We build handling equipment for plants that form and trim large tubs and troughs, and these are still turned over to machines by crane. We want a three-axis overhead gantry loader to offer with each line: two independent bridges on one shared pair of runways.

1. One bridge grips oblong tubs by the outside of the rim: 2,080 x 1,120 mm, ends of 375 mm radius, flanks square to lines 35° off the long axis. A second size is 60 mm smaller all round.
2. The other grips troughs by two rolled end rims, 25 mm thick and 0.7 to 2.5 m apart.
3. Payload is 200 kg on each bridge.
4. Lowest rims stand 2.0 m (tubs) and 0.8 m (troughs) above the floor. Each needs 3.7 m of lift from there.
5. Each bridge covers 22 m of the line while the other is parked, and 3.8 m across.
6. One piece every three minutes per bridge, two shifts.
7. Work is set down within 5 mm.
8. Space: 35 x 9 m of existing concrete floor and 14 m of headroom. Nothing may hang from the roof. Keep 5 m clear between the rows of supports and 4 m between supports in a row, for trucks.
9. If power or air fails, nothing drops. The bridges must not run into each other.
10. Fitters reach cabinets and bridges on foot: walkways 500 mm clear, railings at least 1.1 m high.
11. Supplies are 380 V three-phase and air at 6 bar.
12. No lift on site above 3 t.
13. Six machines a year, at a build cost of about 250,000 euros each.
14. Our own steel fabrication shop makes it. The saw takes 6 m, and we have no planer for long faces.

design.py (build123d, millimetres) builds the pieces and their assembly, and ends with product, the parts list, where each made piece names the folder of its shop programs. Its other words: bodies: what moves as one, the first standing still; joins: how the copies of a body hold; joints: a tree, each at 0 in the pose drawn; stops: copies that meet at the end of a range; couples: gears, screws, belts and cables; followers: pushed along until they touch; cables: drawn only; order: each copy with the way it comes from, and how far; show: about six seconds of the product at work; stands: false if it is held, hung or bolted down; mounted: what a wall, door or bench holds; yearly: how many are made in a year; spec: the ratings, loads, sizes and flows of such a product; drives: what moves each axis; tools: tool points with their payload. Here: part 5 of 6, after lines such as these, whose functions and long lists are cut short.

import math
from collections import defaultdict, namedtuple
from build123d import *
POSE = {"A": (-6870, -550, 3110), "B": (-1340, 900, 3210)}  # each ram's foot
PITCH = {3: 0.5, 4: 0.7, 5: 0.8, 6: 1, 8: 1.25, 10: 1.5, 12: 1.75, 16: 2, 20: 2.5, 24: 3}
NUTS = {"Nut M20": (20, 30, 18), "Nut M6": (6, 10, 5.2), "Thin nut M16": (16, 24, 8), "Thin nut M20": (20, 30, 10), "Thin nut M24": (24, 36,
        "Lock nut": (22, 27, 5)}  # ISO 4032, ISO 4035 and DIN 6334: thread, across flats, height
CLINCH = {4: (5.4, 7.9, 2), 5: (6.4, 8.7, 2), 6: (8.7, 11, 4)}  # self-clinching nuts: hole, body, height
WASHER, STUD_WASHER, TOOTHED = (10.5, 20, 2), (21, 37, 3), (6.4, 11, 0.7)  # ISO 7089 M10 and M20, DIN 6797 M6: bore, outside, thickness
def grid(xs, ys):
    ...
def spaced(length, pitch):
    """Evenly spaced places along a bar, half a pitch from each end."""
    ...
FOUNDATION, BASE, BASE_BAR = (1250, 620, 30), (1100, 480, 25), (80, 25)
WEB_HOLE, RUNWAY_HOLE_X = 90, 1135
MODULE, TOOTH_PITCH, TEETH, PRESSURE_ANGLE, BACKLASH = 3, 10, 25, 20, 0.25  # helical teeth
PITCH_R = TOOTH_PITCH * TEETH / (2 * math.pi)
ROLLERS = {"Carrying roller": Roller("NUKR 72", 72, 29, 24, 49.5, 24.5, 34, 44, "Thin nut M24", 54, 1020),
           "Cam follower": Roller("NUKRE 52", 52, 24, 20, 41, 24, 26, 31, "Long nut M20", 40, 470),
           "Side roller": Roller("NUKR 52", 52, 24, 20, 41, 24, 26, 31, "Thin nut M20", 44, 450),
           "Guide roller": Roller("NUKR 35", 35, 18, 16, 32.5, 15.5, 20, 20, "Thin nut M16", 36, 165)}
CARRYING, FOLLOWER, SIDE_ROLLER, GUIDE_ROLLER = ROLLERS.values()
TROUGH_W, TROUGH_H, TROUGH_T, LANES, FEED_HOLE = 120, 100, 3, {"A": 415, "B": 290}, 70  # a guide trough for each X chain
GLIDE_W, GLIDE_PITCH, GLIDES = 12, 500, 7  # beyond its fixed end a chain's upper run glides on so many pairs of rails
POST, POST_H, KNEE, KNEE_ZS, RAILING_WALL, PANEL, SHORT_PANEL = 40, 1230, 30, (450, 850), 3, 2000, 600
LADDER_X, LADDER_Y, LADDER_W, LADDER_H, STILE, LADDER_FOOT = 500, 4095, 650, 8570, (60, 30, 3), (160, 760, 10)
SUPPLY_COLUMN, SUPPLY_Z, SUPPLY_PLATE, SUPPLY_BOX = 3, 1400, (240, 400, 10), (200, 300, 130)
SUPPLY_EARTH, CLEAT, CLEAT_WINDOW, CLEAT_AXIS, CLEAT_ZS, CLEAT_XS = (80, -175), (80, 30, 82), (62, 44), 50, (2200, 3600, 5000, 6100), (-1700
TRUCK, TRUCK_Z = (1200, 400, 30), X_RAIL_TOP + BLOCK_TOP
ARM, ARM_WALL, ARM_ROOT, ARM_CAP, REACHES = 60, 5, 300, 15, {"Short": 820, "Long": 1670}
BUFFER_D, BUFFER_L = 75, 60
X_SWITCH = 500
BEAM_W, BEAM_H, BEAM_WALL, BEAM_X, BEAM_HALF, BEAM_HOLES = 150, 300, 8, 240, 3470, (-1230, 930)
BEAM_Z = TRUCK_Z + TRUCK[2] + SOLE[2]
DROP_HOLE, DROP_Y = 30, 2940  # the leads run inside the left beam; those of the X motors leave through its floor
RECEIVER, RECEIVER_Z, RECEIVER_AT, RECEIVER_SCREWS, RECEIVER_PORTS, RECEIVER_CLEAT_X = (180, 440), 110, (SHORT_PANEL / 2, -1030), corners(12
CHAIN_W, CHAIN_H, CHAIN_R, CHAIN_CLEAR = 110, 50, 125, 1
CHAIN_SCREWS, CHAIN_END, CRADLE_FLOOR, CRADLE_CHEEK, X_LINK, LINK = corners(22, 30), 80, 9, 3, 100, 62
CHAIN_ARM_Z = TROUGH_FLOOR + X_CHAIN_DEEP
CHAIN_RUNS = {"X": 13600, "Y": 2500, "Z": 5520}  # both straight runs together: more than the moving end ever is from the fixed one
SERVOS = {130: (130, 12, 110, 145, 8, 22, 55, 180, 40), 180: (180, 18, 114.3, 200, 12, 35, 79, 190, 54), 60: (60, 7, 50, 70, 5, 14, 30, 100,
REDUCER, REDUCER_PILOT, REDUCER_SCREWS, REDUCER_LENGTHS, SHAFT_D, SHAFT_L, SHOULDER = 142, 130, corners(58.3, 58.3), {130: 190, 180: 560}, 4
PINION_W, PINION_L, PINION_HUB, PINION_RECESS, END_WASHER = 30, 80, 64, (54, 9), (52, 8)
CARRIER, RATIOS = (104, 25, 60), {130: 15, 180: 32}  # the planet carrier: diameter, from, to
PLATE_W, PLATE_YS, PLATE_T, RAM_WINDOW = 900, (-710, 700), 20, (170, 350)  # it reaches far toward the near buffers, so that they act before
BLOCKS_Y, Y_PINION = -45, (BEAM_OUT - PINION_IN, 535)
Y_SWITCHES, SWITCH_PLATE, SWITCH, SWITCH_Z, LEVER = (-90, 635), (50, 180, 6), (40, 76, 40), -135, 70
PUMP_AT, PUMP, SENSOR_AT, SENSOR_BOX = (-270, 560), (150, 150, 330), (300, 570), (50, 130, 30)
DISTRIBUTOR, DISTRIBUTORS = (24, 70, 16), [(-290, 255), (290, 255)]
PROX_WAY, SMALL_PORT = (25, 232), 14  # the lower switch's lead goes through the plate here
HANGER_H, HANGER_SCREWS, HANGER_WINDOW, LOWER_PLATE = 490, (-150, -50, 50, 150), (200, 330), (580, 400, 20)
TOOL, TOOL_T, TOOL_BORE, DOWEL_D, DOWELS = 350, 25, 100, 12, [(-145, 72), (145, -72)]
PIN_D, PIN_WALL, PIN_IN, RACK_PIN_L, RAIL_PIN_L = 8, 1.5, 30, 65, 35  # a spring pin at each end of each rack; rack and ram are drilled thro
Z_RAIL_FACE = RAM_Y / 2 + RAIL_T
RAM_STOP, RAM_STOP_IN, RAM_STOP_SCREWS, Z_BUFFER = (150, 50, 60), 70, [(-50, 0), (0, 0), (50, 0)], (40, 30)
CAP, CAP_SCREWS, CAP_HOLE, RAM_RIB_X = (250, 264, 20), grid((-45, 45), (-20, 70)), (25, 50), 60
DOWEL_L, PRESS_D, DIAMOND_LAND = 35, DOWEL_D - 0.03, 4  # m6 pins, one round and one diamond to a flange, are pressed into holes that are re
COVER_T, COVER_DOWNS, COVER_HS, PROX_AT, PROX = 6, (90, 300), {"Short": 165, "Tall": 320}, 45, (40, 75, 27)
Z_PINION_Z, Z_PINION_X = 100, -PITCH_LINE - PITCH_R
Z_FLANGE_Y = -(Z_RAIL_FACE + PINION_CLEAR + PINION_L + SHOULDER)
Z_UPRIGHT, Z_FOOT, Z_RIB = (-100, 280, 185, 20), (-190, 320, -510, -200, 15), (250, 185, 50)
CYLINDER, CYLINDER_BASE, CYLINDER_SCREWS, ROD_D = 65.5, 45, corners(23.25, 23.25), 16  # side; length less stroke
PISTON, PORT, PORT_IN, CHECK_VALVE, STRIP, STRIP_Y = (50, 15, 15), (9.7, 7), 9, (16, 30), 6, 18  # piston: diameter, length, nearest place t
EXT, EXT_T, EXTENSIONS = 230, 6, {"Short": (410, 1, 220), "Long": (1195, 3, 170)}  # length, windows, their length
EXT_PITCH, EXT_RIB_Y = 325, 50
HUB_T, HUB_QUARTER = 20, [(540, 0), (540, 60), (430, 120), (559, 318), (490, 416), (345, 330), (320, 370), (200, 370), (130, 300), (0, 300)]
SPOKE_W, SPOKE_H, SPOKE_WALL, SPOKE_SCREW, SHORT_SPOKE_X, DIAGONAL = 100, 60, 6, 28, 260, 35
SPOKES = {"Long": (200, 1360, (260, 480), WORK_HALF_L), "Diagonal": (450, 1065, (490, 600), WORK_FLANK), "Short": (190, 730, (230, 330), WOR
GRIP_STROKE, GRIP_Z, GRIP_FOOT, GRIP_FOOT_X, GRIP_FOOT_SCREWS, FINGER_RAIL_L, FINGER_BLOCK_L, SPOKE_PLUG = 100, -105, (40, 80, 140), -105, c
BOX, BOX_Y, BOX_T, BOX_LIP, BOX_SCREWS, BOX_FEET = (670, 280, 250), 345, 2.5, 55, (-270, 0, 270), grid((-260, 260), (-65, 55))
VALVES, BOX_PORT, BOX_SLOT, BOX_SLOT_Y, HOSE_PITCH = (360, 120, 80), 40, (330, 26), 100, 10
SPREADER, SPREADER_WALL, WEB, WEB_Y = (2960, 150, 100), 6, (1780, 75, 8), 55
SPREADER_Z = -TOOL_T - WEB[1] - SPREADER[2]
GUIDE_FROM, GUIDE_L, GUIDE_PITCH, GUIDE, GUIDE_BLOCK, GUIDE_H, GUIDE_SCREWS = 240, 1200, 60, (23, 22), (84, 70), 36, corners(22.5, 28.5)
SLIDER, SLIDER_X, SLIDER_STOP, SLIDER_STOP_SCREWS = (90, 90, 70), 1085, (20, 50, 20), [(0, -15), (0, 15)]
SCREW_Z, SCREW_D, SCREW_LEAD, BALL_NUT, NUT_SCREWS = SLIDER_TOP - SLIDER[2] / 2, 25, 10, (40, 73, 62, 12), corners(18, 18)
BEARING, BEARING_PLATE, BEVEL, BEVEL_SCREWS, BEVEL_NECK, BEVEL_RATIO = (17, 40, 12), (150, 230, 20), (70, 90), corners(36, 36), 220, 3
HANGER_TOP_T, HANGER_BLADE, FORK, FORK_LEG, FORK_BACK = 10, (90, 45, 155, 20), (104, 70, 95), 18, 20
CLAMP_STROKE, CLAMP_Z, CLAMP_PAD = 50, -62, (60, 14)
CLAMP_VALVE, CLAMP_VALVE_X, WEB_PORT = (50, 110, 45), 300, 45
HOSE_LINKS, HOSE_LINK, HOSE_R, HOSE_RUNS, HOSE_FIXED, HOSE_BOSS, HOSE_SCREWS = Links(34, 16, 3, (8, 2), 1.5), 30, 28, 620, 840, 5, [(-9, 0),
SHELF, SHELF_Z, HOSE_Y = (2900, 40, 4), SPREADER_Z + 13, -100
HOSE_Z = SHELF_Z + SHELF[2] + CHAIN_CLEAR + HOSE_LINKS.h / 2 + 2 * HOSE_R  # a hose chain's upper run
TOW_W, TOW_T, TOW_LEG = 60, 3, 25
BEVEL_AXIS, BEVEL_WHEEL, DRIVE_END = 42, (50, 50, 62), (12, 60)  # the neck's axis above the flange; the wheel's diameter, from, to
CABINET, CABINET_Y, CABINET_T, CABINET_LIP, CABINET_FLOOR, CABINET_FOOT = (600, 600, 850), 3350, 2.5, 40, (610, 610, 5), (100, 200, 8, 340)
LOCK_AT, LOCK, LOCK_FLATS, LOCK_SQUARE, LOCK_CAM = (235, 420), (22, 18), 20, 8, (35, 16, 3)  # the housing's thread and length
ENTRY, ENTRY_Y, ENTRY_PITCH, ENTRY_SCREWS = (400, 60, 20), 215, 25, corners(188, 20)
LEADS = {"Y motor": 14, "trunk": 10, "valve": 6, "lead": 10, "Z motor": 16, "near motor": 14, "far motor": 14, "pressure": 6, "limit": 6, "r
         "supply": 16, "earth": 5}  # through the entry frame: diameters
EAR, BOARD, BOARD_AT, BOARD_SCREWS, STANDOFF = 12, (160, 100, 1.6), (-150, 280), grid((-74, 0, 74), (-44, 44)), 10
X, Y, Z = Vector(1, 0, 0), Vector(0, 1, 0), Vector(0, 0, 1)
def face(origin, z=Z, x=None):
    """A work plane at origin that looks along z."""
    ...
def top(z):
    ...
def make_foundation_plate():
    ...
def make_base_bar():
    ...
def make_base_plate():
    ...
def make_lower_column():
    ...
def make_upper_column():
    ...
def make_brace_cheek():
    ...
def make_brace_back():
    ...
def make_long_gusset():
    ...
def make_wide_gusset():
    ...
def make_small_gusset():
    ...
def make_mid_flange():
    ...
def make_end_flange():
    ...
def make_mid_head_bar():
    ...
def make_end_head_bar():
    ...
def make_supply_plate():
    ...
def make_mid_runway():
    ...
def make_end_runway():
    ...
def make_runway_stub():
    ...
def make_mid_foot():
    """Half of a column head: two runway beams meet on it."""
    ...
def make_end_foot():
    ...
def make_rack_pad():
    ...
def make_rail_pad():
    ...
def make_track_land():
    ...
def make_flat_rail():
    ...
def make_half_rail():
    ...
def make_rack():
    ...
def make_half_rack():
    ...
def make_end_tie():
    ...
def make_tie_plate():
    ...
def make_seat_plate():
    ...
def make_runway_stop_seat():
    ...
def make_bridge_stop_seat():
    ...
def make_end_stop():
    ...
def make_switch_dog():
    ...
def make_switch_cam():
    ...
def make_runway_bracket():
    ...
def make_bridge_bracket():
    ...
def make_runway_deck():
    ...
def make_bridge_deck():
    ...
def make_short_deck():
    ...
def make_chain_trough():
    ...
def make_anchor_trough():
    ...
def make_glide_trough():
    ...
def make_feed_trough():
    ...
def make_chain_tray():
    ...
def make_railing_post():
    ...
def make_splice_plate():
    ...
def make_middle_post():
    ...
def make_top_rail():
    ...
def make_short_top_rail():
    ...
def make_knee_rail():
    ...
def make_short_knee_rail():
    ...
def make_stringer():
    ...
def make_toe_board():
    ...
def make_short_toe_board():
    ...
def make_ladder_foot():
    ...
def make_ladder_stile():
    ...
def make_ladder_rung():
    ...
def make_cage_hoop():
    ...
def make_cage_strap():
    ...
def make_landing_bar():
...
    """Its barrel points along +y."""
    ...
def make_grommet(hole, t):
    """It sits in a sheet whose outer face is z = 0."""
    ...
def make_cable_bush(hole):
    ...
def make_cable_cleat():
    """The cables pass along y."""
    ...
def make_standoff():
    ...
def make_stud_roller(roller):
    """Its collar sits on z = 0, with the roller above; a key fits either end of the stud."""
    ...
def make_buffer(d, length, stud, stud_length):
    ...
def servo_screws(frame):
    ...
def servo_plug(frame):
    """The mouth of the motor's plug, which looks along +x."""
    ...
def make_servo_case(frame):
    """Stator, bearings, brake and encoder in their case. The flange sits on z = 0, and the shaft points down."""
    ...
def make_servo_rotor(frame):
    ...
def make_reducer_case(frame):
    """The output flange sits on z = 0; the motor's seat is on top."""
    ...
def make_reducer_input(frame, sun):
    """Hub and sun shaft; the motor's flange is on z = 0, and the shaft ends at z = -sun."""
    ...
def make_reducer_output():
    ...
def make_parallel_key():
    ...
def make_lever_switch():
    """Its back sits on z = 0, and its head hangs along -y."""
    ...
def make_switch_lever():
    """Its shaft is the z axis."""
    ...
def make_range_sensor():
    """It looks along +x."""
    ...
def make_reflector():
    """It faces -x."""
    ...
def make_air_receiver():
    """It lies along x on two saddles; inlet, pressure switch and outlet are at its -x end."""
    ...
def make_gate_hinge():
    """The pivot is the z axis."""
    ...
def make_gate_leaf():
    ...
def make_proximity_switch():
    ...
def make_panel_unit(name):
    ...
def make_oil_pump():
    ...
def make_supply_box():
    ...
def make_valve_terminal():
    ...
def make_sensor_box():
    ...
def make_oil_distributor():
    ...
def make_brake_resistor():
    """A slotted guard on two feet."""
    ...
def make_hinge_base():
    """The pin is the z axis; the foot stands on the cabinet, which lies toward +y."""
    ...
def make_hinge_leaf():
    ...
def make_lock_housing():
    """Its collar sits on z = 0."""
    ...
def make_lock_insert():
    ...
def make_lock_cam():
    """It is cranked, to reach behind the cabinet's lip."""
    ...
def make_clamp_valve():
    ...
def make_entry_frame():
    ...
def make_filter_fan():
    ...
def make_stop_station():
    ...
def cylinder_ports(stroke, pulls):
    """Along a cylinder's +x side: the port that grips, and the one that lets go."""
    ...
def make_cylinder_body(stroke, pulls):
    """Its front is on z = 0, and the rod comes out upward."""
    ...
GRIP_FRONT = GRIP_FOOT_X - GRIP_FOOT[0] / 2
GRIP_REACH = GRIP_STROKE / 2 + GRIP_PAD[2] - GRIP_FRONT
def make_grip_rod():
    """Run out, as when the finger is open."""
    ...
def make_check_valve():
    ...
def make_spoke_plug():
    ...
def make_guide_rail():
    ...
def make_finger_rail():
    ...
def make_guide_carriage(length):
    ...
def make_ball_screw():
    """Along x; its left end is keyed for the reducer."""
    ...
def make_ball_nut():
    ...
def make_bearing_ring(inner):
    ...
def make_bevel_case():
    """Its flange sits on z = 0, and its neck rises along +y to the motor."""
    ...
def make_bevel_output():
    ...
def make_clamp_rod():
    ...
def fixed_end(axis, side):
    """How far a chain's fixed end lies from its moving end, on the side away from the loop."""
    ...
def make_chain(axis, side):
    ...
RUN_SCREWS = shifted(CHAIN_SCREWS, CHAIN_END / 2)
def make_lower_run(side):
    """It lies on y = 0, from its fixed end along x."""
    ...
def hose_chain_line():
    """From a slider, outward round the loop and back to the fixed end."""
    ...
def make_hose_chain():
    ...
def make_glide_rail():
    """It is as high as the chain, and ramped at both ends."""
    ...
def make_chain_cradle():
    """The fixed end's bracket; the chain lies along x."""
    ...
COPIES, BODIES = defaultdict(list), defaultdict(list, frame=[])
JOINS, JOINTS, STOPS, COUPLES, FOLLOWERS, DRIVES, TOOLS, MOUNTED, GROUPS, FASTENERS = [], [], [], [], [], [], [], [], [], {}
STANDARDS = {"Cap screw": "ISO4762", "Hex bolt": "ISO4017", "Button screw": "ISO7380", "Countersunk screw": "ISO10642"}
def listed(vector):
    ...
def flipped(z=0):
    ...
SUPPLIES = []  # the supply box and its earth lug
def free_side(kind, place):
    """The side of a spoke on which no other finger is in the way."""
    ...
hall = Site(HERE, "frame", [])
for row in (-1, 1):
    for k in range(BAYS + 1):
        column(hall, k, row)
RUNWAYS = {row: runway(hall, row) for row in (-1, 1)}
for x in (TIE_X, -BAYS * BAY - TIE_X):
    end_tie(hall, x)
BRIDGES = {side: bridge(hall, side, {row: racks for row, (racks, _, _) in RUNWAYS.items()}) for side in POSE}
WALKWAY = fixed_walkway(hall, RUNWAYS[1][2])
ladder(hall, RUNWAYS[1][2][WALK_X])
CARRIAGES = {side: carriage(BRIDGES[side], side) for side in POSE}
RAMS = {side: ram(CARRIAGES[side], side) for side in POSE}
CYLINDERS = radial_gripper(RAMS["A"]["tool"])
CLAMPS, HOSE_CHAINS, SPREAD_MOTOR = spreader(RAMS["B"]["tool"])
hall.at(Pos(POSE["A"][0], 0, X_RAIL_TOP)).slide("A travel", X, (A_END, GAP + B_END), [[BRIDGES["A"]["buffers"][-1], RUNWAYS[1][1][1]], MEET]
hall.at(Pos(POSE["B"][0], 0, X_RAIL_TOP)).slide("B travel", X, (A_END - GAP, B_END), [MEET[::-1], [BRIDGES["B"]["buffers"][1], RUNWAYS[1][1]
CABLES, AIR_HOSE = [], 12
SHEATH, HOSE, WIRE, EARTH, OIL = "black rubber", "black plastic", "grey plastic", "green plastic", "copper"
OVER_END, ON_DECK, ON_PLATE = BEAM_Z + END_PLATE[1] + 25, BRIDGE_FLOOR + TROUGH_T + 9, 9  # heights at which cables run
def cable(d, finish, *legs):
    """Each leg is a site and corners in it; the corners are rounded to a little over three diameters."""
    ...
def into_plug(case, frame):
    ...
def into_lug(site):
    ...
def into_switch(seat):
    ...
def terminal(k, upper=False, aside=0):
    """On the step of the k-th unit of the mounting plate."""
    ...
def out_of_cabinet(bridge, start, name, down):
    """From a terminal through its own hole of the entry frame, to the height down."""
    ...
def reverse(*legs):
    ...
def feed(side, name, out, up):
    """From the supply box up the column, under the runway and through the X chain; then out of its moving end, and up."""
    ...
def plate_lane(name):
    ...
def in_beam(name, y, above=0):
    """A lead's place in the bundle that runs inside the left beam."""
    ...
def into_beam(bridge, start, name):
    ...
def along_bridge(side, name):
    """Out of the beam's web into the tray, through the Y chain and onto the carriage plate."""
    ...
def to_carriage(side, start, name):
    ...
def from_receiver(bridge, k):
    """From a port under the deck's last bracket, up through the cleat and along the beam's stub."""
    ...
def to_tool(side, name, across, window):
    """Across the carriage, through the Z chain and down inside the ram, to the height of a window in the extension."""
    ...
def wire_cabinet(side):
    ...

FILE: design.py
def wire_bridge(side):
    bridge = BRIDGES[side]
    site, plug_z, floor = bridge["site"], TRUCK_Z + REDUCER_LENGTHS[130] + servo_plug(130).Z, BEAM_Z + BEAM_WALL + 8
    runs = {"near motor": [(-BEAM_X - 25, DROP_Y, floor + 20), (-BEAM_X, DROP_Y - 300, floor), (-BEAM_X, 400 - DROP_Y, floor), (-BEAM_X, -DROP_Y, floor + 90)], "far motor": [(-BEAM_X, DROP_Y, floor + 90)]}
    for k, ((name, run), case, hang) in enumerate(zip(runs.items(), bridge["motors"], (30, 300))):
        y, r = run[-1][1], BEAM_X / 2
        loop = [(-r - r * math.cos(math.radians(turn)), y, BEAM_Z - hang - r * math.sin(math.radians(turn))) for turn in range(0, 181, 45)]
        cable(LEADS[name], SHEATH, *into_beam(bridge, terminal(k), name), (site, in_beam(name, BEAM_HALF - 60), *run, *loop, (0, y, plug_z)), into_plug(case, 130))
    for name, switch in bridge["switches"].items():
        x, y, _ = switch.point(0, 0, SWITCH[2] / 2)
        way, start = math.copysign(1, x - POSE[side][0]), terminal(1, aside=25) if name == "limit" else terminal(-1, True, 20)
        cable(LEADS[name], SHEATH, *out_of_cabinet(bridge, start, name, OVER_END + 20), (site, (way * 125, y, OVER_END + 20), (way * 125, y, BEAM_Z - 20), (way * X_SWITCH, y, BEAM_Z - 20)), into_switch(switch))
    cable(LEADS["pressure"], SHEATH, *from_receiver(bridge, 1), *reverse(*out_of_cabinet(bridge, terminal(3, aside=34), "pressure", OVER_END)))


def wire_carriage(side):
    carriage = CARRIAGES[side]
    site, (x, y), (_, length, h), over = carriage["site"], SENSOR_AT, SENSOR_BOX, 22  # over: thin leads cross the thick ones
    cable(LEADS["Z motor"], SHEATH, *to_carriage(side, terminal(3), "Z motor"), (site, (-320, plate_lane("Z motor"), ON_PLATE), (-320, PLATE_YS[0], ON_PLATE), (-320, -800, Z_PINION_Z)), into_plug(RAMS[side]["motor"], 180))
    cable(LEADS["Y motor"], SHEATH, *to_carriage(side, terminal(2), "Y motor"), (site, (-150, plate_lane("Y motor"), ON_PLATE), (-70, Y_PINION[1], 150)), into_plug(carriage["motor"], 130))
    cable(LEADS["trunk"], SHEATH, *to_carriage(side, terminal(2, aside=25), "trunk"), (site, (x, plate_lane("trunk"), ON_PLATE), (x, y - length / 2 - 50, 18), (x, y - length / 2, 18)))

    def port(k, aside):
        """Out of the sensor box, and down beside it."""
        at = y + 24 * (k - 2)
        return site, (x, at, h), (x, at, h + 45), (x + aside, at, h + 45), (x + aside, at, over)

    edge, (near, far), ((_, upper), (_, lower)) = PLATE_W / 2 + SWITCH_PLATE[2] + SWITCH[2] / 2, carriage["switches"], carriage["housings"]
    cable(6, SHEATH, (*port(0, 140), (x + 140, 0, over), (edge, Y_SWITCHES[0], over)), into_switch(near))
    cable(6, SHEATH, (*port(3, 120), (edge, Y_SWITCHES[1], over)), into_switch(far))
    cable(6, SHEATH, (*port(1, -42), (x - 42, 300, over), (40, 260, over)), (upper, (-PROX[0] / 2 - 80, 0, PROX[1] / 2), (-PROX[0] / 2, 0, PROX[1] / 2)))
    cable(6, SHEATH, (*port(2, 50), (x + 50, 300, over), (150, PROX_WAY[1], 40), (*PROX_WAY, 40), (*PROX_WAY, -HANGER_H)), (lower, (PROX[0] / 2 + 80, 0, PROX[1] / 2), (PROX[0] / 2, 0, PROX[1] / 2)))
    side_of_pump, behind_motor = PUMP_AT[0] + PUMP[0] / 2, PLATE_YS[1] - 30
    cable(6, SHEATH, (*port(4, -42), (x - 42, behind_motor, over), (-130, behind_motor, over), (-130, PUMP_AT[1] + 40, 60), (side_of_pump, PUMP_AT[1] + 40, 60)))

    def tap(k, along):
        """Up out of an oil distributor."""
        at_x, at_y = DISTRIBUTORS[k]
        return (at_x, at_y + along, DISTRIBUTOR[2]), (at_x, at_y + along, pipe_z)

    # Oil drips on the Y and Z pinions; the X racks are greased by hand.
    pipe_z, round_edge, teeth_z, tips = 50, PLATE_YS[1] + 8, -PLATE_T - SHOULDER - PINION_L + PINION_W / 2, PITCH_R + MODULE + 3
    left, gap_y, oil_z = DISTRIBUTORS[0][0], Z_FLANGE_Y + Z_UPRIGHT[3] + 10, Z_PINION_Z + tips
    cable(4, OIL, (site, *tap(0, 24), (left, PUMP_AT[1] - PUMP[1] / 2, pipe_z)))
    cable(4, OIL, (site, *tap(0, 0), *tap(1, 0)[::-1]))
    cable(4, OIL, (site, *tap(1, 24), (-20, DISTRIBUTORS[1][1] + 24, pipe_z), (-20, round_edge, pipe_z), (-20, round_edge, teeth_z), (Y_PINION[0], round_edge, teeth_z), (Y_PINION[0], Y_PINION[1] + tips, teeth_z)))
    cable(4, OIL, (site, *tap(0, -24), (left, gap_y, pipe_z), (left, gap_y, oil_z), (Z_PINION_X, gap_y, oil_z), (Z_PINION_X, -Z_RAIL_FACE - PINION_W / 2, oil_z)))


def air_line(side):
    """From the receiver's outlet to the carriage."""
    bridge = BRIDGES[side]
    return *from_receiver(bridge, 2), (bridge["site"], in_beam("air", CABINET_Y + ENTRY_Y - RECEIVER_PORTS[2])), *along_bridge(side, "air")


def cylinder_leads(cylinder, stroke, pulls):
    """The ends of a cylinder's two hoses and its sensor's lead: diameter, finish, last leg."""
    side, ports = CYLINDER / 2, cylinder_ports(stroke, pulls)
    mouth, middle = side + CHECK_VALVE[1], sum(ports) / 2
    cable(4, HOSE, (cylinder, (mouth - 10, 0, max(ports) - 8), (mouth - 10, 0, min(ports) + 8)))  # the check valve's pilot
    return [(6, HOSE, (cylinder, (mouth + 42 + 8 * n, 0, at), (mouth, 0, at))) for n, at in enumerate(sorted(ports))] + [(4, WIRE, (cylinder, (mouth + 32, STRIP_Y, middle), (side + STRIP, STRIP_Y, middle)))]


def wire_radial_gripper():
    """Two hoses and a sensor's lead run from the valve terminal under the hub to each finger's cylinder."""
    tool, port, window = RAMS["A"]["tool"], SPOKE_H + BOX_T + BOX_PORT_Y, -EXTENSIONS["Short"][0] / 2
    for d, finish, name, start, across in ((AIR_HOSE, HOSE, "air", air_line("A"), -8), (LEADS["lead"], SHEATH, "lead", to_carriage("A", terminal(3, aside=25), "lead"), 8)):
        y, inside = BOX_Y - across, VALVES[0] / 2 + 70
        cable(d, finish, *start, *to_tool("A", name, across, window), (tool, (460 - across, across, port + 90), (460 - across, y, port), (inside, y, port), (inside, y, SPOKE_H + 25), (VALVES[0] / 2, y, SPOKE_H + 25)))
    for k, ((kind, place), cylinder) in enumerate(zip(SPOKE_PLACES, CYLINDERS)):
        for n, (d, finish, end) in enumerate(cylinder_leads(cylinder, GRIP_STROKE, pulls=True)):
            x, under, (out, _, along) = (3 * k + n - 14.5) * HOSE_PITCH, -HUB_T - 8 - 7 * n - 2 * k, end[1]
            beside = [(at, free_side(kind, place) * out, under) for at in (min(SPOKES[kind][0], 400) - 60, SPOKES[kind][3] + GRIP_FRONT + along)]
            cable(d, finish, (tool, (x, BOX_Y + VALVES[1] / 2, SPOKE_H + 35), (x, BOX_Y + BOX_SLOT_Y, SPOKE_H + 35), (x, BOX_Y + BOX_SLOT_Y, under), (x, 200, under)), (tool.at(place), *beside), end)

def wire_spreader():
    """Each clamp's hoses and sensor lead pass the web, lie on the shelf and reach the slider through its hose chain."""
    tool, window, beam_top = RAMS["B"]["tool"], -EXT_PITCH - EXTENSIONS["Long"][0] / 2, SPREADER_Z + SPREADER[2]
    height, valve_top = window + EXTENSIONS["Long"][0], beam_top + CLAMP_VALVE[2]
    cable(LEADS["lead"], SHEATH, *to_carriage("B", terminal(4), "lead"), *to_tool("B", "lead", 1, window), (tool, (-230, 1, height), (-230, 1, beam_top + 8), (-1300, 1, beam_top + 8)), into_plug(SPREAD_MOTOR, 60))
    for d, finish, name, start, across in ((AIR_HOSE, HOSE, "air", air_line("B"), -12), (LEADS["valve"], SHEATH, "valve", to_carriage("B", terminal(3, aside=25), "valve"), 11)):
        cable(d, finish, *start, *to_tool("B", name, across, window), (tool, (CLAMP_VALVE_X - 35, across, height), (CLAMP_VALVE_X - 35, across, valve_top)))
    for way, leg, links in zip((1, -1), CLAMPS, HOSE_CHAINS):
        for n, (d, finish, end) in enumerate(cylinder_leads(leg, CLAMP_STROKE, pulls=False)):
            z, across, back = valve_top - 4 - 7 * n, 7 * (1 - n), way * (SLIDER_X - TOW_W - 8 * n)
            cable(d, finish, (tool, (CLAMP_VALVE_X - CLAMP_VALVE[1] / 2, -8 * way, z), (8 * way, -8 * way, z), (8 * way, HOSE_Y - across, z), (8 * way, HOSE_Y - across, HOSE_Z - 2 * HOSE_R)),
                  (links, *[(x, y, way * across) for x, y in hose_chain_line()[::-1]]),
                  (tool.at(body=leg.body), (back, HOSE_Y - across, HOSE_Z), (back, HOSE_Y - 35, SHELF_Z), (back, HOSE_Y - 15, SCREW_Z - 120)), end)


cable(LEADS["earth"], EARTH, (SUPPLIES[0], (5, -SUPPLY_BOX[1] / 2, 20), (5, SUPPLY_EARTH[1], 20)), into_lug(SUPPLIES[1]))
for side in POSE:
    wire_cabinet(side)
    wire_bridge(side)
    wire_carriage(side)
    cable(AIR_HOSE, HOSE, *feed(side, "air", -200, CHAIN_ARM_Z + 60), *reverse(*from_receiver(BRIDGES[side], 0)))
wire_radial_gripper()
wire_spreader()


# ============================================================ The product
STEEL = "mild steel S235"
PAINT, PLATED, BLACK, BRIGHT = "#dddcd2 paint", "yellow zinc steel", "blackened steel", "steel"
MADE = {
    (STEEL, PAINT): """Base plate, Lower column, Upper column, Brace cheek, Brace back, Long gusset, Wide gusset, Small gusset, Mid flange, End flange, Supply plate,
        Mid runway, End runway, Runway stub, Mid foot, End foot, Rack pad, Rail pad, Track land, End tie, Tie plate, Seat plate, Runway stop seat, Bridge stop seat, End stop,
        Switch dog, Switch cam, Runway bracket, Bridge bracket, Runway deck, Bridge deck,
        Short deck, Chain trough, Anchor trough, Feed trough, Glide trough, Chain tray, Splice plate, Toe board, Short toe board, Railing post, Middle post, Top rail, Short top rail, Knee rail, Short knee rail, Stringer, Ladder foot, Ladder stile,
        Ladder rung, Cage hoop, Cage strap, Landing bar, Landing plate, Ladder tie, Skirt, Truck plate, Short buffer arm, Long buffer arm, Buffer cap, Bridge beam, Bridge stub,
        Sole plate, Bridge end plate, Cable end plate, Long chain arm, Short chain arm, Y chain arm, Z chain arm, Z chain anchor, Z chain seat, Stop pad, Ram bar, Ram end skin, Ram mid skin, Ram foot, Ram rib, Ram head, Ram cap,
        Top arm, Top anchor, Limit flag, Extension flange, Short extension wall, Long extension wall, Box tray, Box end, Box cover, Spreader flange, Spreader beam,
        Spreader web, Hose shelf, Tow bracket, Guide seat, Spreader cap, Cabinet foot, Cabinet floor, Cabinet shell, Cabinet side, Cabinet roof, Cabinet door, Mounting plate, Foundation plate""",
    (STEEL, PLATED): """Right roller block, Left roller block, Guide block, Switch plate, Drive plate, Z drive upright, Z drive foot, Z drive rib, Carriage plate, Hanger wall, Hanger sheet,
        Lower plate, Cheek plate, Roller post, Angle upright, Angle foot, Bracket rib, Short end cover, Tall end cover, Ram stop, Finger, Hanger top,
        Hanger blade, Clamp fork, Clamp toe""",
    (STEEL, BLACK): "Bearing plate, End shim, Slider, Slider stop",
    (STEEL, "black paint"): "Base bar, Mid head bar, End head bar",
    ("steel C45", BRIGHT): "Flat rail, Half rail, Z rail, Rack, Half rack",
    ("steel C45", BLACK): "Z rack, End washer, Clamp pad",
    ("case-hardening steel 16MnCr5", BRIGHT): "Pinion",
    ("aluminium 6061-T6", "aluminium"): "Hub, Long spoke, Diagonal spoke, Short spoke, Cylinder foot",
    ("acetal (POM)", "white plastic"): "Grip pad, Arc jaw",
    ("FR4", "green plastic"): "Brake board",
}


def tapped(d, points, plane, depth):
    return [{"male": False, "d": d, "pitch": PITCH[d], "from": listed(plane.from_local_coords((*point, 0))), "to": listed(plane.from_local_coords((*point, -depth)))} for point in points]


def stud(d, start, end, pitch=None):
    return [{"male": True, "d": d, "pitch": pitch or PITCH[d], "from": [0, 0, start], "to": [0, 0, end]}]


def nut_thread(name):
    return [{**stud(NUTS[name][0], 0, NUTS[name][2], 1.5)[0], "male": False}]


def bought(name, finish, grams, threads=None, material="steel"):
    return {"bought": name, "finish": finish, "material": material, "grams": grams, **({"threads": threads} if threads else {})}


def servo(kind, rating, brake, case, rotor):
    name = f"AC servo motor {rating}, 380 V, with 24 V holding brake of {brake} N m and absolute encoder, IP65"
    return {f"{kind} motor": bought(name, "black paint", case), f"{kind} rotor": bought(name, BRIGHT, rotor)}


def seat_threads(frame, plane):
    return tapped(SERVOS[frame][4], servo_screws(frame), plane, 2.2 * SERVOS[frame][4])


def reducer(kind, frame, case, sun):
    name = f"planetary reducer {REDUCER} mm, {RATIOS[frame]}:1, taper roller output bearings for 14 kN, {frame} mm input flange" + " on an extension housing" * (frame > REDUCER)
    return {f"{kind} reducer": bought(name, "aluminium", case, seat_threads(frame, top(REDUCER_LENGTHS[frame]))),
            f"{kind} reducer output": bought(name, BRIGHT, 3900, tapped(12, [(0, 0)], flipped(-SHAFT_L), 28)), f"{kind} reducer input": bought(name, BRIGHT, sun)}


def energy_chain_entry(axis, less=0):
    length = round(CHAIN_RUNS[axis] + math.pi * CHAIN_R, -2)
    return bought(f"{'gliding ' * (axis == 'X')}energy chain 35 x 90, bend radius {CHAIN_R}, {length / 1000} m", "black plastic", round(CHAIN_GRAMS * (length - less)), material="PA6-GF30")


def x_chain_entries(side):
    lower = (CHAIN_RUNS["X"] + fixed_end("X", side)) / 2
    upper = energy_chain_entry("X", lower)
    return {f"X chain {side}": upper, f"X lower run {side}": {**upper, "grams": round(CHAIN_GRAMS * lower), "threads": tapped(6, RUN_SCREWS, face((0, 0, 0), -Y), CRADLE_FLOOR)}}


def cylinder_entries(kind, stroke, pulls, grams, rod_thread):
    name, z = f"compact air cylinder ISO 21287, 50 mm bore, {stroke} mm stroke, extended rod, with 24 V position sensor", cylinder_ports(stroke, pulls)[0]
    port = [{"male": False, "d": PORT[0], "pitch": PORT_PITCH, "from": [CYLINDER / 2, 0, z], "to": [CYLINDER / 2 - PORT[1], 0, z]}]
    return {f"{kind} cylinder": bought(name, "black anodised aluminium", grams[0], port + tapped(8, CYLINDER_SCREWS, top(0), 18) * pulls, "aluminium"), f"{kind} rod": bought(name, BRIGHT, grams[1], rod_thread)}


CHAIN_GRAMS, PORT_PITCH = 1.6, 0.907
FINGER_GUIDE, SAFETY_GATE = "profile rail guide size 25, long flanged carriage, rail tapped from below", "self-closing safety gate EN ISO 14122-3, 700 wide, with a spring hinge and stops"
DOOR_HINGE, DOOR_LOCK = "weld-on cabinet hinge 12 x 60 with a stop at 120 degrees", "quarter-turn cabinet lock M22 with wing knob, friction spring and cranked cam"
LIMIT_SWITCH = "roller lever limit switch EN 50041, 24 V"
RAIL_GUIDE, BALL_SCREW, BEVEL_BOX = "profile rail guide size 25, flanged carriage", "ball screw 25 x 10, left and right hand, with two nuts", "bevel gear reducer 3:1, hollow output"
BOUGHT = {
    "Nut M20": {"bought": "ISO4032 M20", "finish": BLACK}, "Nut M6": {"bought": "ISO4032 M6"}, **{f"Thin nut M{d}": {"bought": f"ISO4035 M{d}x1.5", "finish": BLACK} for d in (16, 20, 24)},
    "Long nut M20": bought("coupling nut DIN 6334 M20 x 1.5", "zinc steel", 230, nut_thread("Long nut M20")), "Stud washer": {"bought": "ISO7089 M20"},
    **{f"{name} anchor": bought("bonded floor anchor M20 for dynamic loads, with filling washer and nut", "zinc steel", 230) for name in ("Column", "Ladder")},
    "Dowel": {"bought": f"ISO2338 {DOWEL_D}x{DOWEL_L}"}, "Diamond pin": bought(f"diamond locating pin {DOWEL_D} m6 x {DOWEL_L}", BRIGHT, 26), "Washer": {"bought": "ISO7089 M10", "finish": BLACK},
    **{name: bought(f"slotted spring pin ISO 8752 {PIN_D} x {length}, heavy duty", BLACK, round(0.22 * length), material="spring steel") for name, length in (("Rack pin", RACK_PIN_L), ("Rail pin", RAIL_PIN_L))},
    **{f"Clinch nut M{d}": {"bought": f"CLINCH M{d}"} for d in CLINCH}, "Earth stud": {"bought": "STUD M6x16"},
    "Compression limiter": bought("flanged steel compression limiter for M8, 7 long", "zinc steel", 6),
    "Toothed washer": bought("toothed lock washer DIN 6797 M6", "zinc steel", 0.3), "Earth lug": bought("ring cable lug M6 for 6 mm2", "tin", 2, material="copper"),
    **{f"{name} grommet": bought(f"rubber grommet for a {hole} mm hole", "black rubber", hole // 6, material="rubber") for name, hole in (("Trough", FEED_HOLE), ("Box", BOX_PORT), ("Roof", SMALL_PORT))},
    **{f"{name} bush": bought(f"ribbed rubber cable bush for a {hole} mm hole", "black rubber", hole // 4, material="rubber") for name, hole in (("Cap", CAP_HOLE[1]), ("Plate", SMALL_PORT), ("Beam", WEB_HOLE), ("Drop", DROP_HOLE))},
    "Cable cleat": bought("weld-on cable cleat with a soft liner", PAINT, 400),
    "Bearing inner ring": {"bought": "BEARING 6203"}, "Bearing outer ring": {"bought": "BEARING 6203"},
    **{name: bought(f"sealed {'eccentric ' * (roller is FOLLOWER)}cam follower {roller.code}", BRIGHT, roller.grams, stud(roller.stud, -roller.plain, -roller.length, 1.5)) for name, roller in ROLLERS.items()},
    "Buffer": bought("polyurethane buffer 75 x 60, M12", "red rubber", 330, stud(12, 0, -ARM_CAP), "TPU"),
    "Ram buffer": bought("polyurethane buffer 40 x 30, M8, 15 kN", "black rubber", 70, stud(8, 0, -20), "TPU"),
    "Parallel key": bought("parallel key DIN 6885 A 12 x 8 x 63", BRIGHT, 45),
    "Standoff": bought("hexagon standoff M3 x 10, male and female", "brass", 2, stud(3, 0, -6) + tapped(3, [(0, 0)], top(STANDOFF), 7), "brass"),
    **servo("Travel", "2 kW, 6.37 N m, 3000 rpm", 12, 8200, 2800), **servo("Lift", "3 kW, 19.1 N m, 1500 rpm", 30, 15500, 5500), **servo("Spread", "400 W, 1.27 N m, 3000 rpm", 1.3, 1300, 400),
    **reducer("Travel", 130, 11500, 900), **reducer("Lift", 180, 33000, 2800),
    "Lever switch": bought(LIMIT_SWITCH, "grey paint", 250, material="zinc"), "Switch lever": bought(LIMIT_SWITCH, BRIGHT, 50),
    "Range sensor": bought("safety laser distance sensor 24 V, 0.2 to 30 m, PL d, two outputs", "grey plastic", 150, material="ABS"),
    "Reflector": bought("retro-reflector 100 x 100 on its holder", "grey plastic", 140, material="ABS"),
    "Oil distributor": bought("metering oil distributor, three ways", "aluminium", 75, material="aluminium"),
    "Air receiver": bought("air receiver 10 l, 11 bar, to hang from its feet, with inlet check valve, 24 V pressure switch, safety valve and drain", PAINT, 6500),
    "Gate hinge": bought(SAFETY_GATE, PAINT, 1200), "Gate leaf": bought(SAFETY_GATE, PAINT, 3200),
    "Hinge base": bought(DOOR_HINGE, PAINT, 38), "Hinge leaf": bought(DOOR_HINGE, PAINT, 45),
    "Lock housing": bought(DOOR_LOCK, "chrome", 40, stud(LOCK[0], 0, -LOCK[1], 1.5), "zinc"), "Lock nut": bought(DOOR_LOCK, "zinc steel", 10, nut_thread("Lock nut")),
    "Lock insert": bought(DOOR_LOCK, "black paint", 55, tapped(6, [(0, 0)], flipped(-LOCK[1] - LOCK_CAM[2]), 12), "zinc"), "Lock cam": bought(DOOR_LOCK, "zinc steel", 20),
    "Proximity switch": bought("inductive proximity switch 40 x 40, 24 V, 15 mm range", "grey plastic", 150, material="PBT-GF30"),
    "Oil pump": bought("lubricating pump 24 V 20 W, 2 l", "light grey plastic", 3500, material="ABS"),
    "Sensor box": bought("distribution box for six M12 plugs, 24 V 8 A", "black plastic", 220, material="PBT-GF30"),
    "Supply box": bought("supply box with 380 V 63 A inlet, isolator, two 32 A breakers, two-channel emergency stop, reset button, sockets for the bus and the fence's gates, "
                         "and G1/2 air inlet with filter and 6 bar regulator", "light grey paint", 6000),
    "Safety relay": bought("safety relay 24 V, PL e, two-channel inputs with cross-fault detection, monitored reset, contactor feedback, instant and delayed outputs", "yellow plastic", 350, material="PA6"),
    "Servo drive": bought("servo drive 380 V 2 kW, 18 A peak, with safe torque off and DC link terminals", "dark grey plastic", 2700, material="ABS"),
    "Z servo drive": bought("servo drive 380 V 3 kW, 30 A peak, with safe torque off, DC link terminals and 25 A brake chopper", "dark grey plastic", 3200, material="ABS"),
    "Brake resistor": bought("brake resistor 33 ohm 2 kW with thermal cut-out, in a touch-proof guard on feet", "zinc steel", 5500),
    "Earth terminal": bought("earth terminal block, eight ways", "green plastic", 120, material="PA6"),
    "Spread drive": bought("servo drive 380 V 400 W, 6 A peak, with safe torque off and DC link terminals", "dark grey plastic", 1000, material="ABS"),
    "Breaker": bought("three-pole circuit breaker 380 V 25 A", "white plastic", 380, material="PA6"),
    "Contactor": bought("four-pole contactor 380 V 25 A with mirror contact, 24 V coil", "grey plastic", 500, material="PA6"),
    "Power supply": bought("power supply 380 V to 24 V 10 A, 240 W", "aluminium", 1100, material="aluminium"),
    "Entry frame": bought("split cable entry frame with fourteen cord grip grommets or blanks", "black rubber", 380, material="rubber"),
    "Filter fan": bought("filter fan 24 V 5 W", "light grey plastic", 400, material="ABS"),
    "Stop station": bought("emergency stop station 24 V, two break contacts", "yellow plastic", 190, material="PC"),
    "Valve terminal": bought("bus valve terminal 24 V, ten 5/3 valves with vented centre, ten sensor inputs, pressure switch", "aluminium", 4500, material="aluminium"),
    "Clamp valve": bought("bus valve block 24 V, two 5/3 valves with vented centre, two sensor inputs, pressure switch", "aluminium", 550, material="aluminium"),
    **cylinder_entries("Grip", GRIP_STROKE, True, (900, 420), tapped(10, [(0, 0)], top(GRIP_REACH), 18)),
    **cylinder_entries("Clamp", CLAMP_STROKE, False, (620, 200), stud(10, FORK_LEG + 2, FORK_LEG + CLAMP_PAD[1])),
    "Check valve": bought("pilot-operated check valve G1/8", "nickel", 35, stud(PORT[0], 0, 1 - PORT[1], PORT_PITCH), "brass"),
    "Finger rail": bought(FINGER_GUIDE, BRIGHT, 720, tapped(6, FINGER_RAIL_SCREWS, flipped(), 12)), "Finger carriage": bought(FINGER_GUIDE, BRIGHT, 800, tapped(8, GUIDE_SCREWS, top(GUIDE_H), 14)),
    "Spoke plug": bought("ribbed tube plug 100 x 60", "black plastic", 45, material="PE"),
    "Guide rail": bought(RAIL_GUIDE, BRIGHT, 3900), "Guide carriage": bought(RAIL_GUIDE, BRIGHT, 600, tapped(8, GUIDE_SCREWS, top(GUIDE_H), 14)),
    "Ball screw": bought(BALL_SCREW, BRIGHT, 11000), "Ball nut": bought(BALL_SCREW, BRIGHT, 570),
    "Bevel reducer": bought(BEVEL_BOX, "black paint", 2300, seat_threads(60, face((0, BEVEL_NECK, BEVEL_AXIS), Y))),
    "Bevel output": bought(BEVEL_BOX, BRIGHT, 400), "Bevel input": bought(BEVEL_BOX, BRIGHT, 400),
    **x_chain_entries("A"), **x_chain_entries("B"), **{f"{axis} chain {side}": energy_chain_entry(axis) for axis in "YZ" for side in POSE},
    "Hose chain": bought(f"energy chain 9 x 28, bend radius {HOSE_R}, 0.7 m", "black plastic", 140, tapped(4, HOSE_SCREWS, top(HOSE_LINKS.w / 2), HOSE_BOSS) + tapped(4, HOSE_SCREWS, flipped(-HOSE_LINKS.w / 2), HOSE_BOSS), "PA6-GF30"),
    "Glide rail": bought("glide rail 12 x 50 x 2000 for a guide trough, with M6 inserts", "black plastic", 1130, tapped(6, grid(spaced(PANEL, GLIDE_PITCH), [0]), flipped(), 14), "PE"),
    "Chain cradle": bought("end bracket with strain relief comb, for a 35 x 90 cable carrier", "black plastic", 190, tapped(6, CHAIN_SCREWS, flipped(), CRADLE_FLOOR), "PA6-GF30"),
    **{name: {"bought": f"{STANDARDS[kind]} M{d}x{length}", "finish": "zinc steel" if kind == "Button screw" else BLACK} for name, (kind, d, length) in FASTENERS.items()},
}
PIECES = {name.strip(): {"folder": "_".join(name.lower().split()), "material": material, "finish": finish} for (material, finish), names in MADE.items() for name in names.split(",")}


def copies(name, piece):
    return [place * piece for place in COPIES[name]]


if __name__ == "__main__":
    assembly = Compound(children=[
        *copies("Foundation plate", make_foundation_plate()),  # Foundation plate
        *copies("Base bar", make_base_bar()),  # Base bar
        *copies("Base plate", make_base_plate()),  # Base plate
        *copies("Lower column", make_lower_column()),  # Lower column
        *copies("Brace cheek", make_brace_cheek()),  # Brace cheek
        *copies("Brace back", make_brace_back()),  # Brace back
        *copies("Small gusset", make_small_gusset()),  # Small gusset
        *copies("End flange", make_end_flange()),  # End flange
        *copies("Wide gusset", make_wide_gusset()),  # Wide gusset
        *copies("Upper column", make_upper_column()),  # Upper column
        *copies("End head bar", make_end_head_bar()),  # End head bar
        *copies("Mid flange", make_mid_flange()),  # Mid flange
        *copies("Long gusset", make_long_gusset()),  # Long gusset
        *copies("Mid head bar", make_mid_head_bar()),  # Mid head bar
        *copies("Supply plate", make_supply_plate()),  # Supply plate
        *copies("End runway", make_end_runway()),  # End runway
        *copies("Runway stub", make_runway_stub()),  # Runway stub
        *copies("Mid foot", make_mid_foot()),  # Mid foot
        *copies("End foot", make_end_foot()),  # End foot
        *copies("Rack pad", make_rack_pad()),  # Rack pad
        *copies("Track land", make_track_land()),  # Track land
        *copies("Seat plate", make_seat_plate()),  # Seat plate
        *copies("End stop", make_end_stop()),  # End stop
        *copies("Runway stop seat", make_runway_stop_seat()),  # Runway stop seat
        *copies("Bridge stop seat", make_bridge_stop_seat()),  # Bridge stop seat
        *copies("Mid runway", make_mid_runway()),  # Mid runway
        *copies("Flat rail", make_flat_rail()),  # Flat rail
        *copies("Half rail", make_half_rail()),  # Half rail
        *copies("Rack", make_rack()),  # Rack
        *copies("Half rack", make_half_rack()),  # Half rack
        *copies("Runway bracket", make_runway_bracket()),  # Runway bracket
        *copies("Switch dog", make_switch_dog()),  # Switch dog
        *copies("Switch cam", make_switch_cam()),  # Switch cam
        *copies("End tie", make_end_tie()),  # End tie
        *copies("Tie plate", make_tie_plate()),  # Tie plate
        *copies("Bridge beam", make_bridge_beam()),  # Bridge beam
        *copies("Bridge stub", make_bridge_stub()),  # Bridge stub
        *copies("Bridge end plate", make_bridge_end_plate()),  # Bridge end plate
        *copies("Cable end plate", make_cable_end_plate()),  # Cable end plate
        *copies("Long chain arm", make_long_chain_arm()),  # Long chain arm
        *copies("Rail pad", make_rail_pad()),  # Rail pad
        *copies("Cabinet foot", make_cabinet_foot()),  # Cabinet foot
        *copies("Sole plate", make_sole_plate()),  # Sole plate
        *copies("Bridge bracket", make_bridge_bracket()),  # Bridge bracket
        *copies("Stringer", make_stringer()),  # Stringer
        *copies("Toe board", make_toe_board()),  # Toe board
        *copies("Short toe board", make_short_toe_board()),  # Short toe board
        *copies("Top rail", make_top_rail()),  # Top rail
        *copies("Railing post", make_railing_post()),  # Railing post
        *copies("Splice plate", make_splice_plate()),  # Splice plate
        *copies("Middle post", make_middle_post()),  # Middle post
        *copies("Knee rail", make_knee_rail()),  # Knee rail
        *copies("Short top rail", make_short_top_rail()),  # Short top rail
        *copies("Short knee rail", make_short_knee_rail()),  # Short knee rail
        *copies("Bridge deck", make_bridge_deck()),  # Bridge deck
        *copies("Short deck", make_short_deck()),  # Short deck
        *copies("Chain tray", make_chain_tray()),  # Chain tray
        *copies("Truck plate", make_truck_plate()),  # Truck plate
        *copies("Guide block", make_guide_block()),  # Guide block
        *copies("Short buffer arm", make_short_buffer_arm()),  # Short buffer arm
        *copies("Buffer cap", make_buffer_cap()),  # Buffer cap
        *copies("Long buffer arm", make_long_buffer_arm()),  # Long buffer arm
        *copies("Drive plate", make_drive_plate()),  # Drive plate
        *copies("Pinion", make_pinion()),  # Pinion
        *copies("End washer", make_end_washer()),  # End washer
        *copies("Cabinet floor", make_cabinet_floor()),  # Cabinet floor
        *copies("Cabinet shell", make_cabinet_shell()),  # Cabinet shell
        *copies("Cabinet side", make_cabinet_side()),  # Cabinet side
        *copies("Mounting plate", make_mounting_plate()),  # Mounting plate
        *copies("Cabinet roof", make_cabinet_roof()),  # Cabinet roof
        *copies("Brake board", make_brake_board()),  # Brake board
        *copies("Cabinet door", make_cabinet_door()),  # Cabinet door
        *copies("Left roller block", make_left_roller_block()),  # Left roller block
        *copies("Right roller block", make_right_roller_block()),  # Right roller block
        *copies("Skirt", make_skirt()),  # Skirt
        *copies("Switch plate", make_switch_plate()),  # Switch plate
        *copies("Short chain arm", make_short_chain_arm()),  # Short chain arm
        *copies("Chain trough", make_chain_trough()),  # Chain trough
        *copies("Feed trough", make_feed_trough()),  # Feed trough
        *copies("Anchor trough", make_anchor_trough()),  # Anchor trough
        *copies("Glide trough", make_glide_trough()),  # Glide trough
        *copies("Runway deck", make_runway_deck()),  # Runway deck
        *copies("Ladder foot", make_ladder_foot()),  # Ladder foot
        *copies("Ladder stile", make_ladder_stile()),  # Ladder stile
        *copies("Ladder rung", make_ladder_rung()),  # Ladder rung
        *copies("Cage hoop", make_cage_hoop()),  # Cage hoop
        *copies("Cage strap", make_cage_strap()),  # Cage strap
        *copies("Landing bar", make_landing_bar()),  # Landing bar
        *copies("Landing plate", make_landing_plate()),  # Landing plate
        *copies("Ladder tie", make_ladder_tie()),  # Ladder tie
        *copies("Carriage plate", make_carriage_plate()),  # Carriage plate
        *copies("Lower plate", make_lower_plate()),  # Lower plate
        *copies("Hanger wall", make_hanger_wall()),  # Hanger wall
        *copies("Hanger sheet", make_hanger_sheet()),  # Hanger sheet
        *copies("Cheek plate", make_cheek_plate()),  # Cheek plate
        *copies("Roller post", make_roller_post()),  # Roller post
        *copies("Angle foot", make_angle_foot()),  # Angle foot
        *copies("Angle upright", make_angle_upright()),  # Angle upright
        *copies("Bracket rib", make_bracket_rib()),  # Bracket rib
        *copies("Short end cover", make_short_end_cover()),  # Short end cover
        *copies("Tall end cover", make_tall_end_cover()),  # Tall end cover
        *copies("Y chain arm", make_y_chain_arm()),  # Y chain arm
        *copies("Z chain arm", make_z_chain_arm()),  # Z chain arm
        *copies("Z chain anchor", make_z_chain_anchor()),  # Z chain anchor
        *copies("Z chain seat", make_z_chain_seat()),  # Z chain seat
        *copies("Ram foot", make_ram_foot()),  # Ram foot
        *copies("Ram bar", make_ram_bar()),  # Ram bar
        *copies("Ram head", make_ram_head()),  # Ram head
        *copies("Stop pad", make_stop_pad()),  # Stop pad
        *copies("Ram end skin", make_ram_end_skin()),  # Ram end skin
        *copies("Ram mid skin", make_ram_mid_skin()),  # Ram mid skin
        *copies("Ram rib", make_ram_rib()),  # Ram rib
        *copies("Z rail", make_z_rail()),  # Z rail
        *copies("Z rack", make_z_rack()),  # Z rack
        *copies("Ram stop", make_ram_stop()),  # Ram stop
        *copies("Limit flag", make_limit_flag()),  # Limit flag
        *copies("Ram cap", make_ram_cap()),  # Ram cap
        *copies("Top arm", make_top_arm()),  # Top arm
        *copies("Top anchor", make_top_anchor()),  # Top anchor
        *copies("Z drive foot", make_z_drive_foot()),  # Z drive foot
        *copies("Z drive upright", make_z_drive_upright()),  # Z drive upright
        *copies("Z drive rib", make_z_drive_rib()),  # Z drive rib
        *copies("Extension flange", make_extension_flange()),  # Extension flange
        *copies("Short extension wall", make_short_extension_wall()),  # Short extension wall
        *copies("Long extension wall", make_long_extension_wall()),  # Long extension wall
        *copies("Hub", make_hub()),  # Hub
        *copies("Long spoke", make_long_spoke()),  # Long spoke
        *copies("Diagonal spoke", make_diagonal_spoke()),  # Diagonal spoke
        *copies("Short spoke", make_short_spoke()),  # Short spoke
        *copies("Finger", make_finger()),  # Finger
        *copies("Cylinder foot", make_cylinder_foot()),  # Cylinder foot
        *copies("Arc jaw", make_arc_jaw()),  # Arc jaw
        *copies("Grip pad", make_grip_pad()),  # Grip pad
        *copies("Box tray", make_box_tray()),  # Box tray
        *copies("Box end", make_box_end()),  # Box end
        *copies("Box cover", make_box_cover()),  # Box cover
        *copies("Spreader beam", make_spreader_beam()),  # Spreader beam
        *copies("Spreader web", make_spreader_web()),  # Spreader web
        *copies("Hose shelf", make_hose_shelf()),  # Hose shelf
        *copies("Tow bracket", make_tow_bracket()),  # Tow bracket
        *copies("Spreader flange", make_spreader_flange()),  # Spreader flange
        *copies("Guide seat", make_guide_seat()),  # Guide seat
        *copies("Spreader cap", make_spreader_cap()),  # Spreader cap
        *copies("Slider stop", make_slider_stop()),  # Slider stop
        *copies("Slider", make_slider()),  # Slider
        *copies("Hanger top", make_hanger_top()),  # Hanger top
        *copies("Hanger blade", make_hanger_blade()),  # Hanger blade
        *copies("Clamp fork", make_clamp_fork()),  # Clamp fork
        *copies("Clamp toe", make_clamp_toe()),  # Clamp toe
        *copies("Clamp pad", make_clamp_pad()),  # Clamp pad
        *copies("End shim", make_end_shim()),  # End shim
        *copies("Bearing plate", make_bearing_plate()),  # Bearing plate
        *copies("Nut M20", make_nut("Nut M20")),  # Nut M20
        *copies("Cable cleat", make_cable_cleat()),  # Cable cleat
        *copies("Supply box", make_supply_box()),  # Supply box
        *copies("Earth lug", make_earth_lug()),  # Earth lug
        *copies("Toothed washer", make_washer(*TOOTHED)),  # Toothed washer
        *copies("Clinch nut M6", make_clinch_nut(6)),  # Clinch nut M6
        *copies("Buffer", make_buffer(BUFFER_D, BUFFER_L, 12, ARM_CAP)),  # Buffer
        *copies("Travel reducer", make_reducer_case(130)),  # Travel reducer
        *copies("Travel reducer output", make_reducer_output()),  # Travel reducer output
        *copies("Travel reducer input", make_reducer_input(130, REDUCER_LENGTHS[130] - CARRIER[2] + 25)),  # Travel reducer input
        *copies("Parallel key", make_parallel_key()),  # Parallel key
        *copies("Washer", make_washer(*WASHER)),  # Washer
        *copies("Travel motor", make_servo_case(130)),  # Travel motor
        *copies("Travel rotor", make_servo_rotor(130)),  # Travel rotor
        *copies("Clinch nut M4", make_clinch_nut(4)),  # Clinch nut M4
        *copies("Clinch nut M5", make_clinch_nut(5)),  # Clinch nut M5
        *copies("Roof grommet", make_grommet(SMALL_PORT, CABINET_T)),  # Roof grommet
        *copies("Brake resistor", make_brake_resistor()),  # Brake resistor
        *copies("Servo drive", make_panel_unit("Servo drive")),  # Servo drive
        *copies("Z servo drive", make_panel_unit("Z servo drive")),  # Z servo drive
        *copies("Breaker", make_panel_unit("Breaker")),  # Breaker
        *copies("Contactor", make_panel_unit("Contactor")),  # Contactor
        *copies("Power supply", make_panel_unit("Power supply")),  # Power supply
        *copies("Earth terminal", make_panel_unit("Earth terminal")),  # Earth terminal
        *copies("Standoff", make_standoff()),  # Standoff
        *copies("Entry frame", make_entry_frame()),  # Entry frame
        *copies("Filter fan", make_filter_fan()),  # Filter fan
        *copies("Earth stud", make_earth_stud()),  # Earth stud

        *copies("Nut M6", make_nut("Nut M6")),  # Nut M6
        *copies("Stop station", make_stop_station()),  # Stop station
        *copies("Safety relay", make_panel_unit("Safety relay")),  # Safety relay
        *copies("Hinge base", make_hinge_base()),  # Hinge base
        *copies("Hinge leaf", make_hinge_leaf()),  # Hinge leaf
        *copies("Lock housing", make_lock_housing()),  # Lock housing
        *copies("Lock insert", make_lock_insert()),  # Lock insert
        *copies("Lock nut", make_nut("Lock nut")),  # Lock nut
        *copies("Lock cam", make_lock_cam()),  # Lock cam
        *copies("Carrying roller", make_stud_roller(CARRYING)),  # Carrying roller
        *copies("Cam follower", make_stud_roller(FOLLOWER)),  # Cam follower
        *copies("Side roller", make_stud_roller(SIDE_ROLLER)),  # Side roller
        *copies("Guide roller", make_stud_roller(GUIDE_ROLLER)),  # Guide roller
        *copies("Thin nut M20", make_nut("Thin nut M20")),  # Thin nut M20
        *copies("Thin nut M16", make_nut("Thin nut M16")),  # Thin nut M16
        *copies("Thin nut M24", make_nut("Thin nut M24")),  # Thin nut M24
        *copies("Long nut M20", make_nut("Long nut M20")),  # Long nut M20
        *copies("Stud washer", make_washer(*STUD_WASHER)),  # Stud washer
        *copies("Column anchor", make_anchor(FOUNDATION[2])),  # Column anchor
        *copies("Ladder anchor", make_anchor(LADDER_FOOT[2])),  # Ladder anchor
        *copies("Lever switch", make_lever_switch()),  # Lever switch
        *copies("Switch lever", make_switch_lever()),  # Switch lever
        *copies("Range sensor", make_range_sensor()),  # Range sensor
        *copies("Reflector", make_reflector()),  # Reflector
        *copies("Air receiver", make_air_receiver()),  # Air receiver
        *copies("Gate hinge", make_gate_hinge()),  # Gate hinge
        *copies("Gate leaf", make_gate_leaf()),  # Gate leaf
        *copies("Spread drive", make_panel_unit("Spread drive")),  # Spread drive
        *copies("Trough grommet", make_grommet(FEED_HOLE, TROUGH_T)),  # Trough grommet
        *copies("X chain B", make_chain("X", "B")),  # X chain B
        *copies("Chain cradle", make_chain_cradle()),  # Chain cradle
        *copies("X chain A", make_chain("X", "A")),  # X chain A
        *copies("X lower run A", make_lower_run("A")),  # X lower run A
        *copies("X lower run B", make_lower_run("B")),  # X lower run B
        *copies("Glide rail", make_glide_rail()),  # Glide rail
        *copies("Ram buffer", make_buffer(*Z_BUFFER, 8, 20)),  # Ram buffer
        *copies("Proximity switch", make_proximity_switch()),  # Proximity switch
        *copies("Plate bush", make_cable_bush(SMALL_PORT)),  # Plate bush
        *copies("Beam bush", make_cable_bush(WEB_HOLE)),  # Beam bush
        *copies("Drop bush", make_cable_bush(DROP_HOLE)),  # Drop bush
        *copies("Oil pump", make_oil_pump()),  # Oil pump
        *copies("Oil distributor", make_oil_distributor()),  # Oil distributor
        *copies("Sensor box", make_sensor_box()),  # Sensor box
        *copies("Y chain A", make_chain("Y", "A")),  # Y chain A
        *copies("Y chain B", make_chain("Y", "B")),  # Y chain B
        *copies("Rack pin", make_spring_pin(RACK_PIN_L)),  # Rack pin
        *copies("Rail pin", make_spring_pin(RAIL_PIN_L)),  # Rail pin
        *copies("Cap bush", make_cable_bush(CAP_HOLE[1])),  # Cap bush
        *copies("Z chain A", make_chain("Z", "A")),  # Z chain A
        *copies("Lift reducer", make_reducer_case(180)),  # Lift reducer
        *copies("Lift reducer output", make_reducer_output()),  # Lift reducer output
        *copies("Lift reducer input", make_reducer_input(180, REDUCER_LENGTHS[180] - CARRIER[2] + 25)),  # Lift reducer input
        *copies("Lift motor", make_servo_case(180)),  # Lift motor
        *copies("Lift rotor", make_servo_rotor(180)),  # Lift rotor
        *copies("Dowel", make_dowel()),  # Dowel
        *copies("Diamond pin", make_dowel(diamond=True)),  # Diamond pin
        *copies("Z chain B", make_chain("Z", "B")),  # Z chain B
        *copies("Grip cylinder", make_cylinder_body(GRIP_STROKE, pulls=True)),  # Grip cylinder
        *copies("Grip rod", make_grip_rod()),  # Grip rod
        *copies("Check valve", make_check_valve()),  # Check valve
        *copies("Finger rail", make_finger_rail()),  # Finger rail
        *copies("Finger carriage", make_guide_carriage(FINGER_BLOCK_L)),  # Finger carriage
        *copies("Spoke plug", make_spoke_plug()),  # Spoke plug
        *copies("Compression limiter", make_compression_limiter()),  # Compression limiter
        *copies("Box grommet", make_grommet(BOX_PORT, BOX_T)),  # Box grommet
        *copies("Valve terminal", make_valve_terminal()),  # Valve terminal
        *copies("Clamp valve", make_clamp_valve()),  # Clamp valve
        *copies("Guide rail", make_guide_rail()),  # Guide rail
        *copies("Guide carriage", make_guide_carriage(GUIDE_BLOCK[0])),  # Guide carriage
        *copies("Hose chain", make_hose_chain()),  # Hose chain
        *copies("Ball screw", make_ball_screw()),  # Ball screw
        *copies("Ball nut", make_ball_nut()),  # Ball nut
        *copies("Bearing inner ring", make_bearing_ring(inner=True)),  # Bearing inner ring
        *copies("Bearing outer ring", make_bearing_ring(inner=False)),  # Bearing outer ring
        *copies("Clamp cylinder", make_cylinder_body(CLAMP_STROKE, pulls=False)),  # Clamp cylinder
        *copies("Clamp rod", make_clamp_rod()),  # Clamp rod
        *copies("Bevel reducer", make_bevel_case()),  # Bevel reducer
        *copies("Bevel output", make_bevel_output()),  # Bevel output
        *copies("Bevel input", make_reducer_input(60, BEVEL_NECK - 15)),  # Bevel input
        *copies("Spread motor", make_servo_case(60)),  # Spread motor
        *copies("Spread rotor", make_servo_rotor(60)),  # Spread rotor
        *copies("Button screw M6x12", make_button_screw(12)),  # Button screw M6x12
        *copies("Button screw M6x16", make_button_screw(16)),  # Button screw M6x16
        *copies("Cap screw M3x6", make_cap_screw(3, 6)),  # Cap screw M3x6
        *copies("Cap screw M4x8", make_cap_screw(4, 8)),  # Cap screw M4x8
        *copies("Cap screw M4x12", make_cap_screw(4, 12)),  # Cap screw M4x12
        *copies("Cap screw M4x30", make_cap_screw(4, 30)),  # Cap screw M4x30
        *copies("Cap screw M5x8", make_cap_screw(5, 8)),  # Cap screw M5x8
        *copies("Cap screw M5x10", make_cap_screw(5, 10)),  # Cap screw M5x10
        *copies("Cap screw M5x12", make_cap_screw(5, 12)),  # Cap screw M5x12
        *copies("Cap screw M5x16", make_cap_screw(5, 16)),  # Cap screw M5x16
        *copies("Cap screw M5x25", make_cap_screw(5, 25)),  # Cap screw M5x25
        *copies("Cap screw M5x45", make_cap_screw(5, 45)),  # Cap screw M5x45
        *copies("Cap screw M6x8", make_cap_screw(6, 8)),  # Cap screw M6x8
        *copies("Cap screw M6x10", make_cap_screw(6, 10)),  # Cap screw M6x10
        *copies("Cap screw M6x12", make_cap_screw(6, 12)),  # Cap screw M6x12
        *copies("Cap screw M6x16", make_cap_screw(6, 16)),  # Cap screw M6x16
        *copies("Cap screw M6x20", make_cap_screw(6, 20)),  # Cap screw M6x20
        *copies("Cap screw M6x30", make_cap_screw(6, 30)),  # Cap screw M6x30
        *copies("Cap screw M6x110", make_cap_screw(6, 110)),  # Cap screw M6x110
        *copies("Cap screw M8x16", make_cap_screw(8, 16)),  # Cap screw M8x16
        *copies("Cap screw M8x20", make_cap_screw(8, 20)),  # Cap screw M8x20
        *copies("Cap screw M8x25", make_cap_screw(8, 25)),  # Cap screw M8x25
        *copies("Cap screw M8x35", make_cap_screw(8, 35)),  # Cap screw M8x35
        *copies("Cap screw M8x45", make_cap_screw(8, 45)),  # Cap screw M8x45
        *copies("Cap screw M8x50", make_cap_screw(8, 50)),  # Cap screw M8x50
        *copies("Cap screw M8x55", make_cap_screw(8, 55)),  # Cap screw M8x55
        *copies("Cap screw M8x65", make_cap_screw(8, 65)),  # Cap screw M8x65
        *copies("Cap screw M8x90", make_cap_screw(8, 90)),  # Cap screw M8x90
        *copies("Cap screw M10x25", make_cap_screw(10, 25)),  # Cap screw M10x25
        *copies("Cap screw M10x35", make_cap_screw(10, 35)),  # Cap screw M10x35
        *copies("Cap screw M10x40", make_cap_screw(10, 40)),  # Cap screw M10x40
        *copies("Cap screw M10x45", make_cap_screw(10, 45)),  # Cap screw M10x45
        *copies("Cap screw M10x50", make_cap_screw(10, 50)),  # Cap screw M10x50
        *copies("Cap screw M12x30", make_cap_screw(12, 30)),  # Cap screw M12x30
        *copies("Cap screw M12x35", make_cap_screw(12, 35)),  # Cap screw M12x35
        *copies("Cap screw M12x40", make_cap_screw(12, 40)),  # Cap screw M12x40
        *copies("Cap screw M12x80", make_cap_screw(12, 80)),  # Cap screw M12x80
        *copies("Countersunk screw M8x35", make_countersunk_screw(8, 35)),  # Countersunk screw M8x35
        *copies("Countersunk screw M10x40", make_countersunk_screw(10, 40)),  # Countersunk screw M10x40
        *copies("Countersunk screw M10x45", make_countersunk_screw(10, 45)),  # Countersunk screw M10x45
        *copies("Countersunk screw M12x30", make_countersunk_screw(12, 30)),  # Countersunk screw M12x30
        *copies("Hex bolt M10x25", make_hex_bolt(10, 25)),  # Hex bolt M10x25
        *copies("Hex bolt M16x45", make_hex_bolt(16, 45)),  # Hex bolt M16x45
        *copies("Hex bolt M16x50", make_hex_bolt(16, 50)),  # Hex bolt M16x50
        *copies("Hex bolt M16x65", make_hex_bolt(16, 65)),  # Hex bolt M16x65
        *copies("Hex bolt M20x60", make_hex_bolt(20, 60)),  # Hex bolt M20x60
        *copies("Hex bolt M20x80", make_hex_bolt(20, 80)),  # Hex bolt M20x80
